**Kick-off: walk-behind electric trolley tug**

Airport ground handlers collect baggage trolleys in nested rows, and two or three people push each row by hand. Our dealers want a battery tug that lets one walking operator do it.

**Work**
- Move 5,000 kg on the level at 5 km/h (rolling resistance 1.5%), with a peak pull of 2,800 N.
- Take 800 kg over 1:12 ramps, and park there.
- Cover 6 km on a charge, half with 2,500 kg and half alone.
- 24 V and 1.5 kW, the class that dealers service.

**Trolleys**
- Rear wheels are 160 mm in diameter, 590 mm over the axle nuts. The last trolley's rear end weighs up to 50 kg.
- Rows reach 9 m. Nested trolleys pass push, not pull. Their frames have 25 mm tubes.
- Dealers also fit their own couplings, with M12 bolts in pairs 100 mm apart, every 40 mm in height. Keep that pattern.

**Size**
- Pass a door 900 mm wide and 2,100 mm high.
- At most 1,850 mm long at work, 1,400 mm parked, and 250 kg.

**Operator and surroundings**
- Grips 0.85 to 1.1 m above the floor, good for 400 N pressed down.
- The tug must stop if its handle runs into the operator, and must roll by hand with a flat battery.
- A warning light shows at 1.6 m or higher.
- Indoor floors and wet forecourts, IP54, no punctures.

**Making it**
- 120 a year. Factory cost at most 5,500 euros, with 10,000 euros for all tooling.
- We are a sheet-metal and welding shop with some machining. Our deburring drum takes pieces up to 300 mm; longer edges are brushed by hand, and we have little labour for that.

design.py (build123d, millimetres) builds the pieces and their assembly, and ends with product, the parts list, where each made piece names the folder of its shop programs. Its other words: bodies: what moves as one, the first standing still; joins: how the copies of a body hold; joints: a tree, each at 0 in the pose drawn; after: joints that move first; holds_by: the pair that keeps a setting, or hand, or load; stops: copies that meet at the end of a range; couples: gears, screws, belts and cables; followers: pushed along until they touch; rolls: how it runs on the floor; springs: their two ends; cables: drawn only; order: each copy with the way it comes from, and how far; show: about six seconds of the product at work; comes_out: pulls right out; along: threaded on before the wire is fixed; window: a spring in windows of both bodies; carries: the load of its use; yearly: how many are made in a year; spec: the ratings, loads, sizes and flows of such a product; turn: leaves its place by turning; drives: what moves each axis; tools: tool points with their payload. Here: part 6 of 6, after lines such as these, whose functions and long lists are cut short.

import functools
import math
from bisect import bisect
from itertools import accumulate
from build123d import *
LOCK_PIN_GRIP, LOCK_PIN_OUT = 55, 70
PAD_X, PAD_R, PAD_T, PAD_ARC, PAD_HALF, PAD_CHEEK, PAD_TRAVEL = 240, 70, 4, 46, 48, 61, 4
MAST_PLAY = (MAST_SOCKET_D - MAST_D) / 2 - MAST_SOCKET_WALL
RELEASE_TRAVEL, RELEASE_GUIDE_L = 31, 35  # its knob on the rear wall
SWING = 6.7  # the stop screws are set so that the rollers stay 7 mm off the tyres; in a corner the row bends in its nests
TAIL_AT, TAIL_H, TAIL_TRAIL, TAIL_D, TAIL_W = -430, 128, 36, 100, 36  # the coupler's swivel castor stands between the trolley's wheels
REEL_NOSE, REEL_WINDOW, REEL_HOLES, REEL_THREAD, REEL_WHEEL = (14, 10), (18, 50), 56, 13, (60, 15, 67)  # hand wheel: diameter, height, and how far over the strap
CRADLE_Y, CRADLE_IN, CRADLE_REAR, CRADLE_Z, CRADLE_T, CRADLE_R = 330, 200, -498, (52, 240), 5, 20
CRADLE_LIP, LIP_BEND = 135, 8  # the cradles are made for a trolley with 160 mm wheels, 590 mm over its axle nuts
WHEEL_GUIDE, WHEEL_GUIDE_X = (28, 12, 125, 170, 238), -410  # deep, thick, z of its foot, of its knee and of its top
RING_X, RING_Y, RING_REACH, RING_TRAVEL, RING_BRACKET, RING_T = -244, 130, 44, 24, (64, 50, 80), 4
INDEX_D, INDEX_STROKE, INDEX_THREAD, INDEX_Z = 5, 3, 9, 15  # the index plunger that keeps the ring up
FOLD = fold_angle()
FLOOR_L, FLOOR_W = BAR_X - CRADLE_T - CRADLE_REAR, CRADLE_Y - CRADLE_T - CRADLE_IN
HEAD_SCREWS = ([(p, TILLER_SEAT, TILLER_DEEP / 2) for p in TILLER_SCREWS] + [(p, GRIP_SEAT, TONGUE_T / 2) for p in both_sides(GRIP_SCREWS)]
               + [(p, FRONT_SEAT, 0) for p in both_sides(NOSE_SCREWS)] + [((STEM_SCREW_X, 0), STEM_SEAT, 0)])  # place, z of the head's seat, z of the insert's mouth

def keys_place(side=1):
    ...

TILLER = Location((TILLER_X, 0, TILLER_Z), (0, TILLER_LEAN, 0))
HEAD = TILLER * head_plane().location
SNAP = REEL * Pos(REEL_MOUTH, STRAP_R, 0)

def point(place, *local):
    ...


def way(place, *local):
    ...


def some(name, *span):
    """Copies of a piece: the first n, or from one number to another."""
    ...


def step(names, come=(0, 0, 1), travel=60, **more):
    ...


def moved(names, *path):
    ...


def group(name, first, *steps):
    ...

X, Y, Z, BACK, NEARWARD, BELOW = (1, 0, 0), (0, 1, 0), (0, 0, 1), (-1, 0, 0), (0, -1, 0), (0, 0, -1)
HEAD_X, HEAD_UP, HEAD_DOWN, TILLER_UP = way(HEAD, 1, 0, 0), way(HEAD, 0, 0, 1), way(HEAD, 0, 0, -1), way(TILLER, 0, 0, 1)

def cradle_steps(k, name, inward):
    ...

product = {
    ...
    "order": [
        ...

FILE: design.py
        group("tiller", "Tiller arm-1", step(some("Tiller bush", 2), NEARWARD, 50), step("Foot liner-1", way(TILLER, 0, 0, -1), 15),
              group("lower head", "Lower shell-1", step(["Belly switch-1", "Belly plunger-1"], HEAD_UP, 40), step("Terminal block-1", HEAD_UP, 30),
                    group("throttle", "Lever shaft-1", step("Crank-1", Y, 80), step("Centring spring-1", Y, 60), step(["Throttle pot-1", "Throttle rotor-1"], NEARWARD, 60),
                          step("Near lever-1", NEARWARD, 40), step("Far lever-1", Y, 40)),
                    step("@throttle", HEAD_UP, 60)),
              step("@lower head", HEAD_DOWN), step(some("Tiller spacer", 4), HEAD_UP, 30),
              group("upper head", "Upper shell-1", step(some("Insert", len(HEAD_SCREWS)), HEAD_DOWN, 30), step(some("Grip socket", 2), NEARWARD, 15), step(some("Grip socket", 3, 4), Y, 15)),
              step("@upper head", HEAD_UP),
              step(some("Pad spring", 2), HEAD_X, 30), group("pad", "Belly pad-1", step("Pad spacer-1", HEAD_DOWN, 20)), step("@pad", HEAD_X, 100), step("Pad screw-1", HEAD_DOWN, 60),
              *[s for k, side, out in ((1, "Near", NEARWARD), (2, "Far", Y)) for s in (
                  group(f"grip {k}", f"{side} grip-1", step(f"Key pad-{k}", way(HEAD * keys_place(out[1]), 0, 0, 1), 25), step(f"Horn key-{k}", HEAD_UP, 25),
                        step(some("Grip plug", 2 * k - 1, 2 * k), (0, -out[1], 0), 15)), step(f"@grip {k}", out))],
              step(some("Tiller screw", 4) + some("Head screw", 6), HEAD_DOWN)),
        step("@tiller", TILLER_UP, 130), step("Washer M8-1", NEARWARD, 15), step("Pivot bolt-1", NEARWARD, 80), step("Lock nut M8-1", Y, 25), step("Lock pin-1", NEARWARD, LOCK_PIN_OUT),
        group("deck", "Deck-1", step(some("Lid post", 6), Z, 15), *[step(name, Z, 20) for name in some("Upstand", 2)], step("Top vent-1", NEARWARD, 15), step("Top vent-2", Y, 15), step("Deck gasket-1", BELOW, 40)),
        step("@deck", Z, 80), step(some("Lid screw", 4), Z, 20), group("lid", "Lid-1", step("Lid gasket-1", BELOW, 60)), step("@lid", Z, 70), step(some("Lid screw", 5, 10), Z, 20),
        group("mast", "Mast-1", step("Beacon seat-1", Z, 20), step(["Beacon base-1", "Beacon lens-1"], Z, 20), step(some("Lock nut M5", 3), BELOW, 20),
              step("Mast plug-1", BELOW, 25), step(some("Rivet nut", 2), NEARWARD, 15), step(some("Mast screw", 2), NEARWARD, 15)),
        moved("@mast", (MAST_PLAY, 0, 0), (0, 0, 330)), step(some("Mast clamp screw", 2), X, 75), step(some("Lock nut M8", 2, 3), BACK, 25),
        group("hitch", "Hitch plate-1", step(some("Hitch jaw", 2), BACK)), step("@hitch", BACK), step(some("Washer M12", 3, 6), BACK, 15), step(some("Hitch bolt", 4), BACK, 35),
        group("coupler", "Crossbar-1", group("drawbar", "Drawbar-1", step("King sleeve-1", Z, 110), step("Stop bar-1", X, 20)), step("@drawbar", X), step("Tail bracket-1", BACK, 20),
              group("guide", "Ring bracket-1", step("Ring guide-1", Z, 20)), step("@guide", Z, 20),
              step("King bush-1", BELOW, 25), step("King bush-2", Z, 25), step(some("Stop screw", 2), X, 30), step(some("Thin nut M12", 2, 3), BACK, 20),
              step(["Tail top-1", "Tail fork-1", "Tail wheel-1"], BELOW, 20), step(some("Tail screw", 4), BELOW, 25), step(some("Lock nut M8", 7, 10), Z, 20),
              step("Pull rod-1", Z, 80), moved("Yoke-1", (0, 0, -15), (40, 0, 0)), moved("Lock nut M8-6", (0, 0, -11), (40, 0, 0)), step("Pull ring-1", Z, 30),
              step(["Index plunger-1", "Index pin-1"], NEARWARD, 20), step(["Thin nut M6-2", "Thin nut M6-4"], BELOW, 10), step(["Cable adjuster-2", "Cable adjuster-4"], BELOW, 25),
              *cradle_steps(1, "Near", Y), *cradle_steps(2, "Far", NEARWARD),
              moved(["Strap reel-1", "Strap spool-1"], (REEL_NOSE[1] + 2, 0, 0), (0, -26, 0), (150, 0, 0)), step(some("Reel screw", 2), BACK, 25), step("Strap hook-1", BACK, 20),
              *[s for k in (1, 2) for s in (group(f"roller {k}", f"Guard roller-{k}", step(f"Roller sleeve-{k}", Z, 120)), step(f"@roller {k}", X, 80))],
              step(some("Roller bolt", 2), Z, 150), step(some("Lock nut M10", 9, 10), BELOW, 25)),
        step("@coupler", BACK, 120), step("King pin-1", Z, 280), step("King pin screw-1", BACK, 40),
    ],
    "show": [
        {"light": True, "move": {"pull ring": RING_TRAVEL}, "seconds": 0.5},
        {"move": {"hold-open pin": INDEX_STROKE}, "seconds": 0.2},
        {"move": {"thumb levers": -30, "drive axle": -120}, "seconds": 1.1},
        {"move": {"thumb levers": 0, "hold-open pin": 0}, "seconds": 0.3},
        {"move": {"pull ring": 0, "row strap": 500}, "seconds": 0.6},
        {"move": {"thumb levers": 30, "castor swivel": 180, "tail swivel": 180, "drive axle": 120}, "seconds": 1.5},
        {"move": {"differential": 60, "castor swivel": 270, "king pin.turn": SWING}, "seconds": 0.8},
        {"move": {"thumb levers": 0, "belly pad": PAD_TRAVEL, "castor swivel": 360, "king pin.turn": 0, "king pin.slide": 40}, "seconds": 0.5},
        {"move": {"belly pad": 0, "king pin.slide": 0, "row strap": 0, "lock pin": LOCK_PIN_OUT, "brake release": RELEASE_TRAVEL}, "seconds": 0.5},
        {"move": {"tiller fold": FOLD}, "seconds": 0.9},
    ],
    "tools": [{"on": "Tail bracket-1", "at": [WHEEL_GUIDE_X, 0, TAIL_H], "payload_kg": 50}],  # the last trolley's rear end, between the cups; the row, up to 5,000 kg, rolls on its own wheels
    "carries": [{"on": ["Near cradle-1", "Far cradle-1"], "newtons": 2800, "way": X}],
    "spec": {
        "grams": 200000,
        "size": [1650, None, None],
        "volts": 24, "watts": 1500, "ip": 54,
        "loads": [{"joint": "drive axle", "newton_metres": 535},
                  *[{"on": f"Cradle floor-{k}", "newtons": 1400, "way": BACK, "at": [CRADLE_REAR + CRADLE_T, s * (CRADLE_IN + FLOOR_W / 2), CRADLE_LIP]} for k, s in ((1, -1), (2, 1))],
                  *[{"on": f"Catch bar-{k}", "newtons": 300, "way": [-0.4, 0, 0.9]} for k in (1, 2)],  # a wheel that jumps
                  {"on": "Strap reel-1", "newtons": 2800, "way": BACK, "at": point(SNAP)},  # the row on its strap
                  *[{"on": f"{side} grip-1", "newtons": 200, "way": BELOW} for side in ("Near", "Far")]],
    },
}
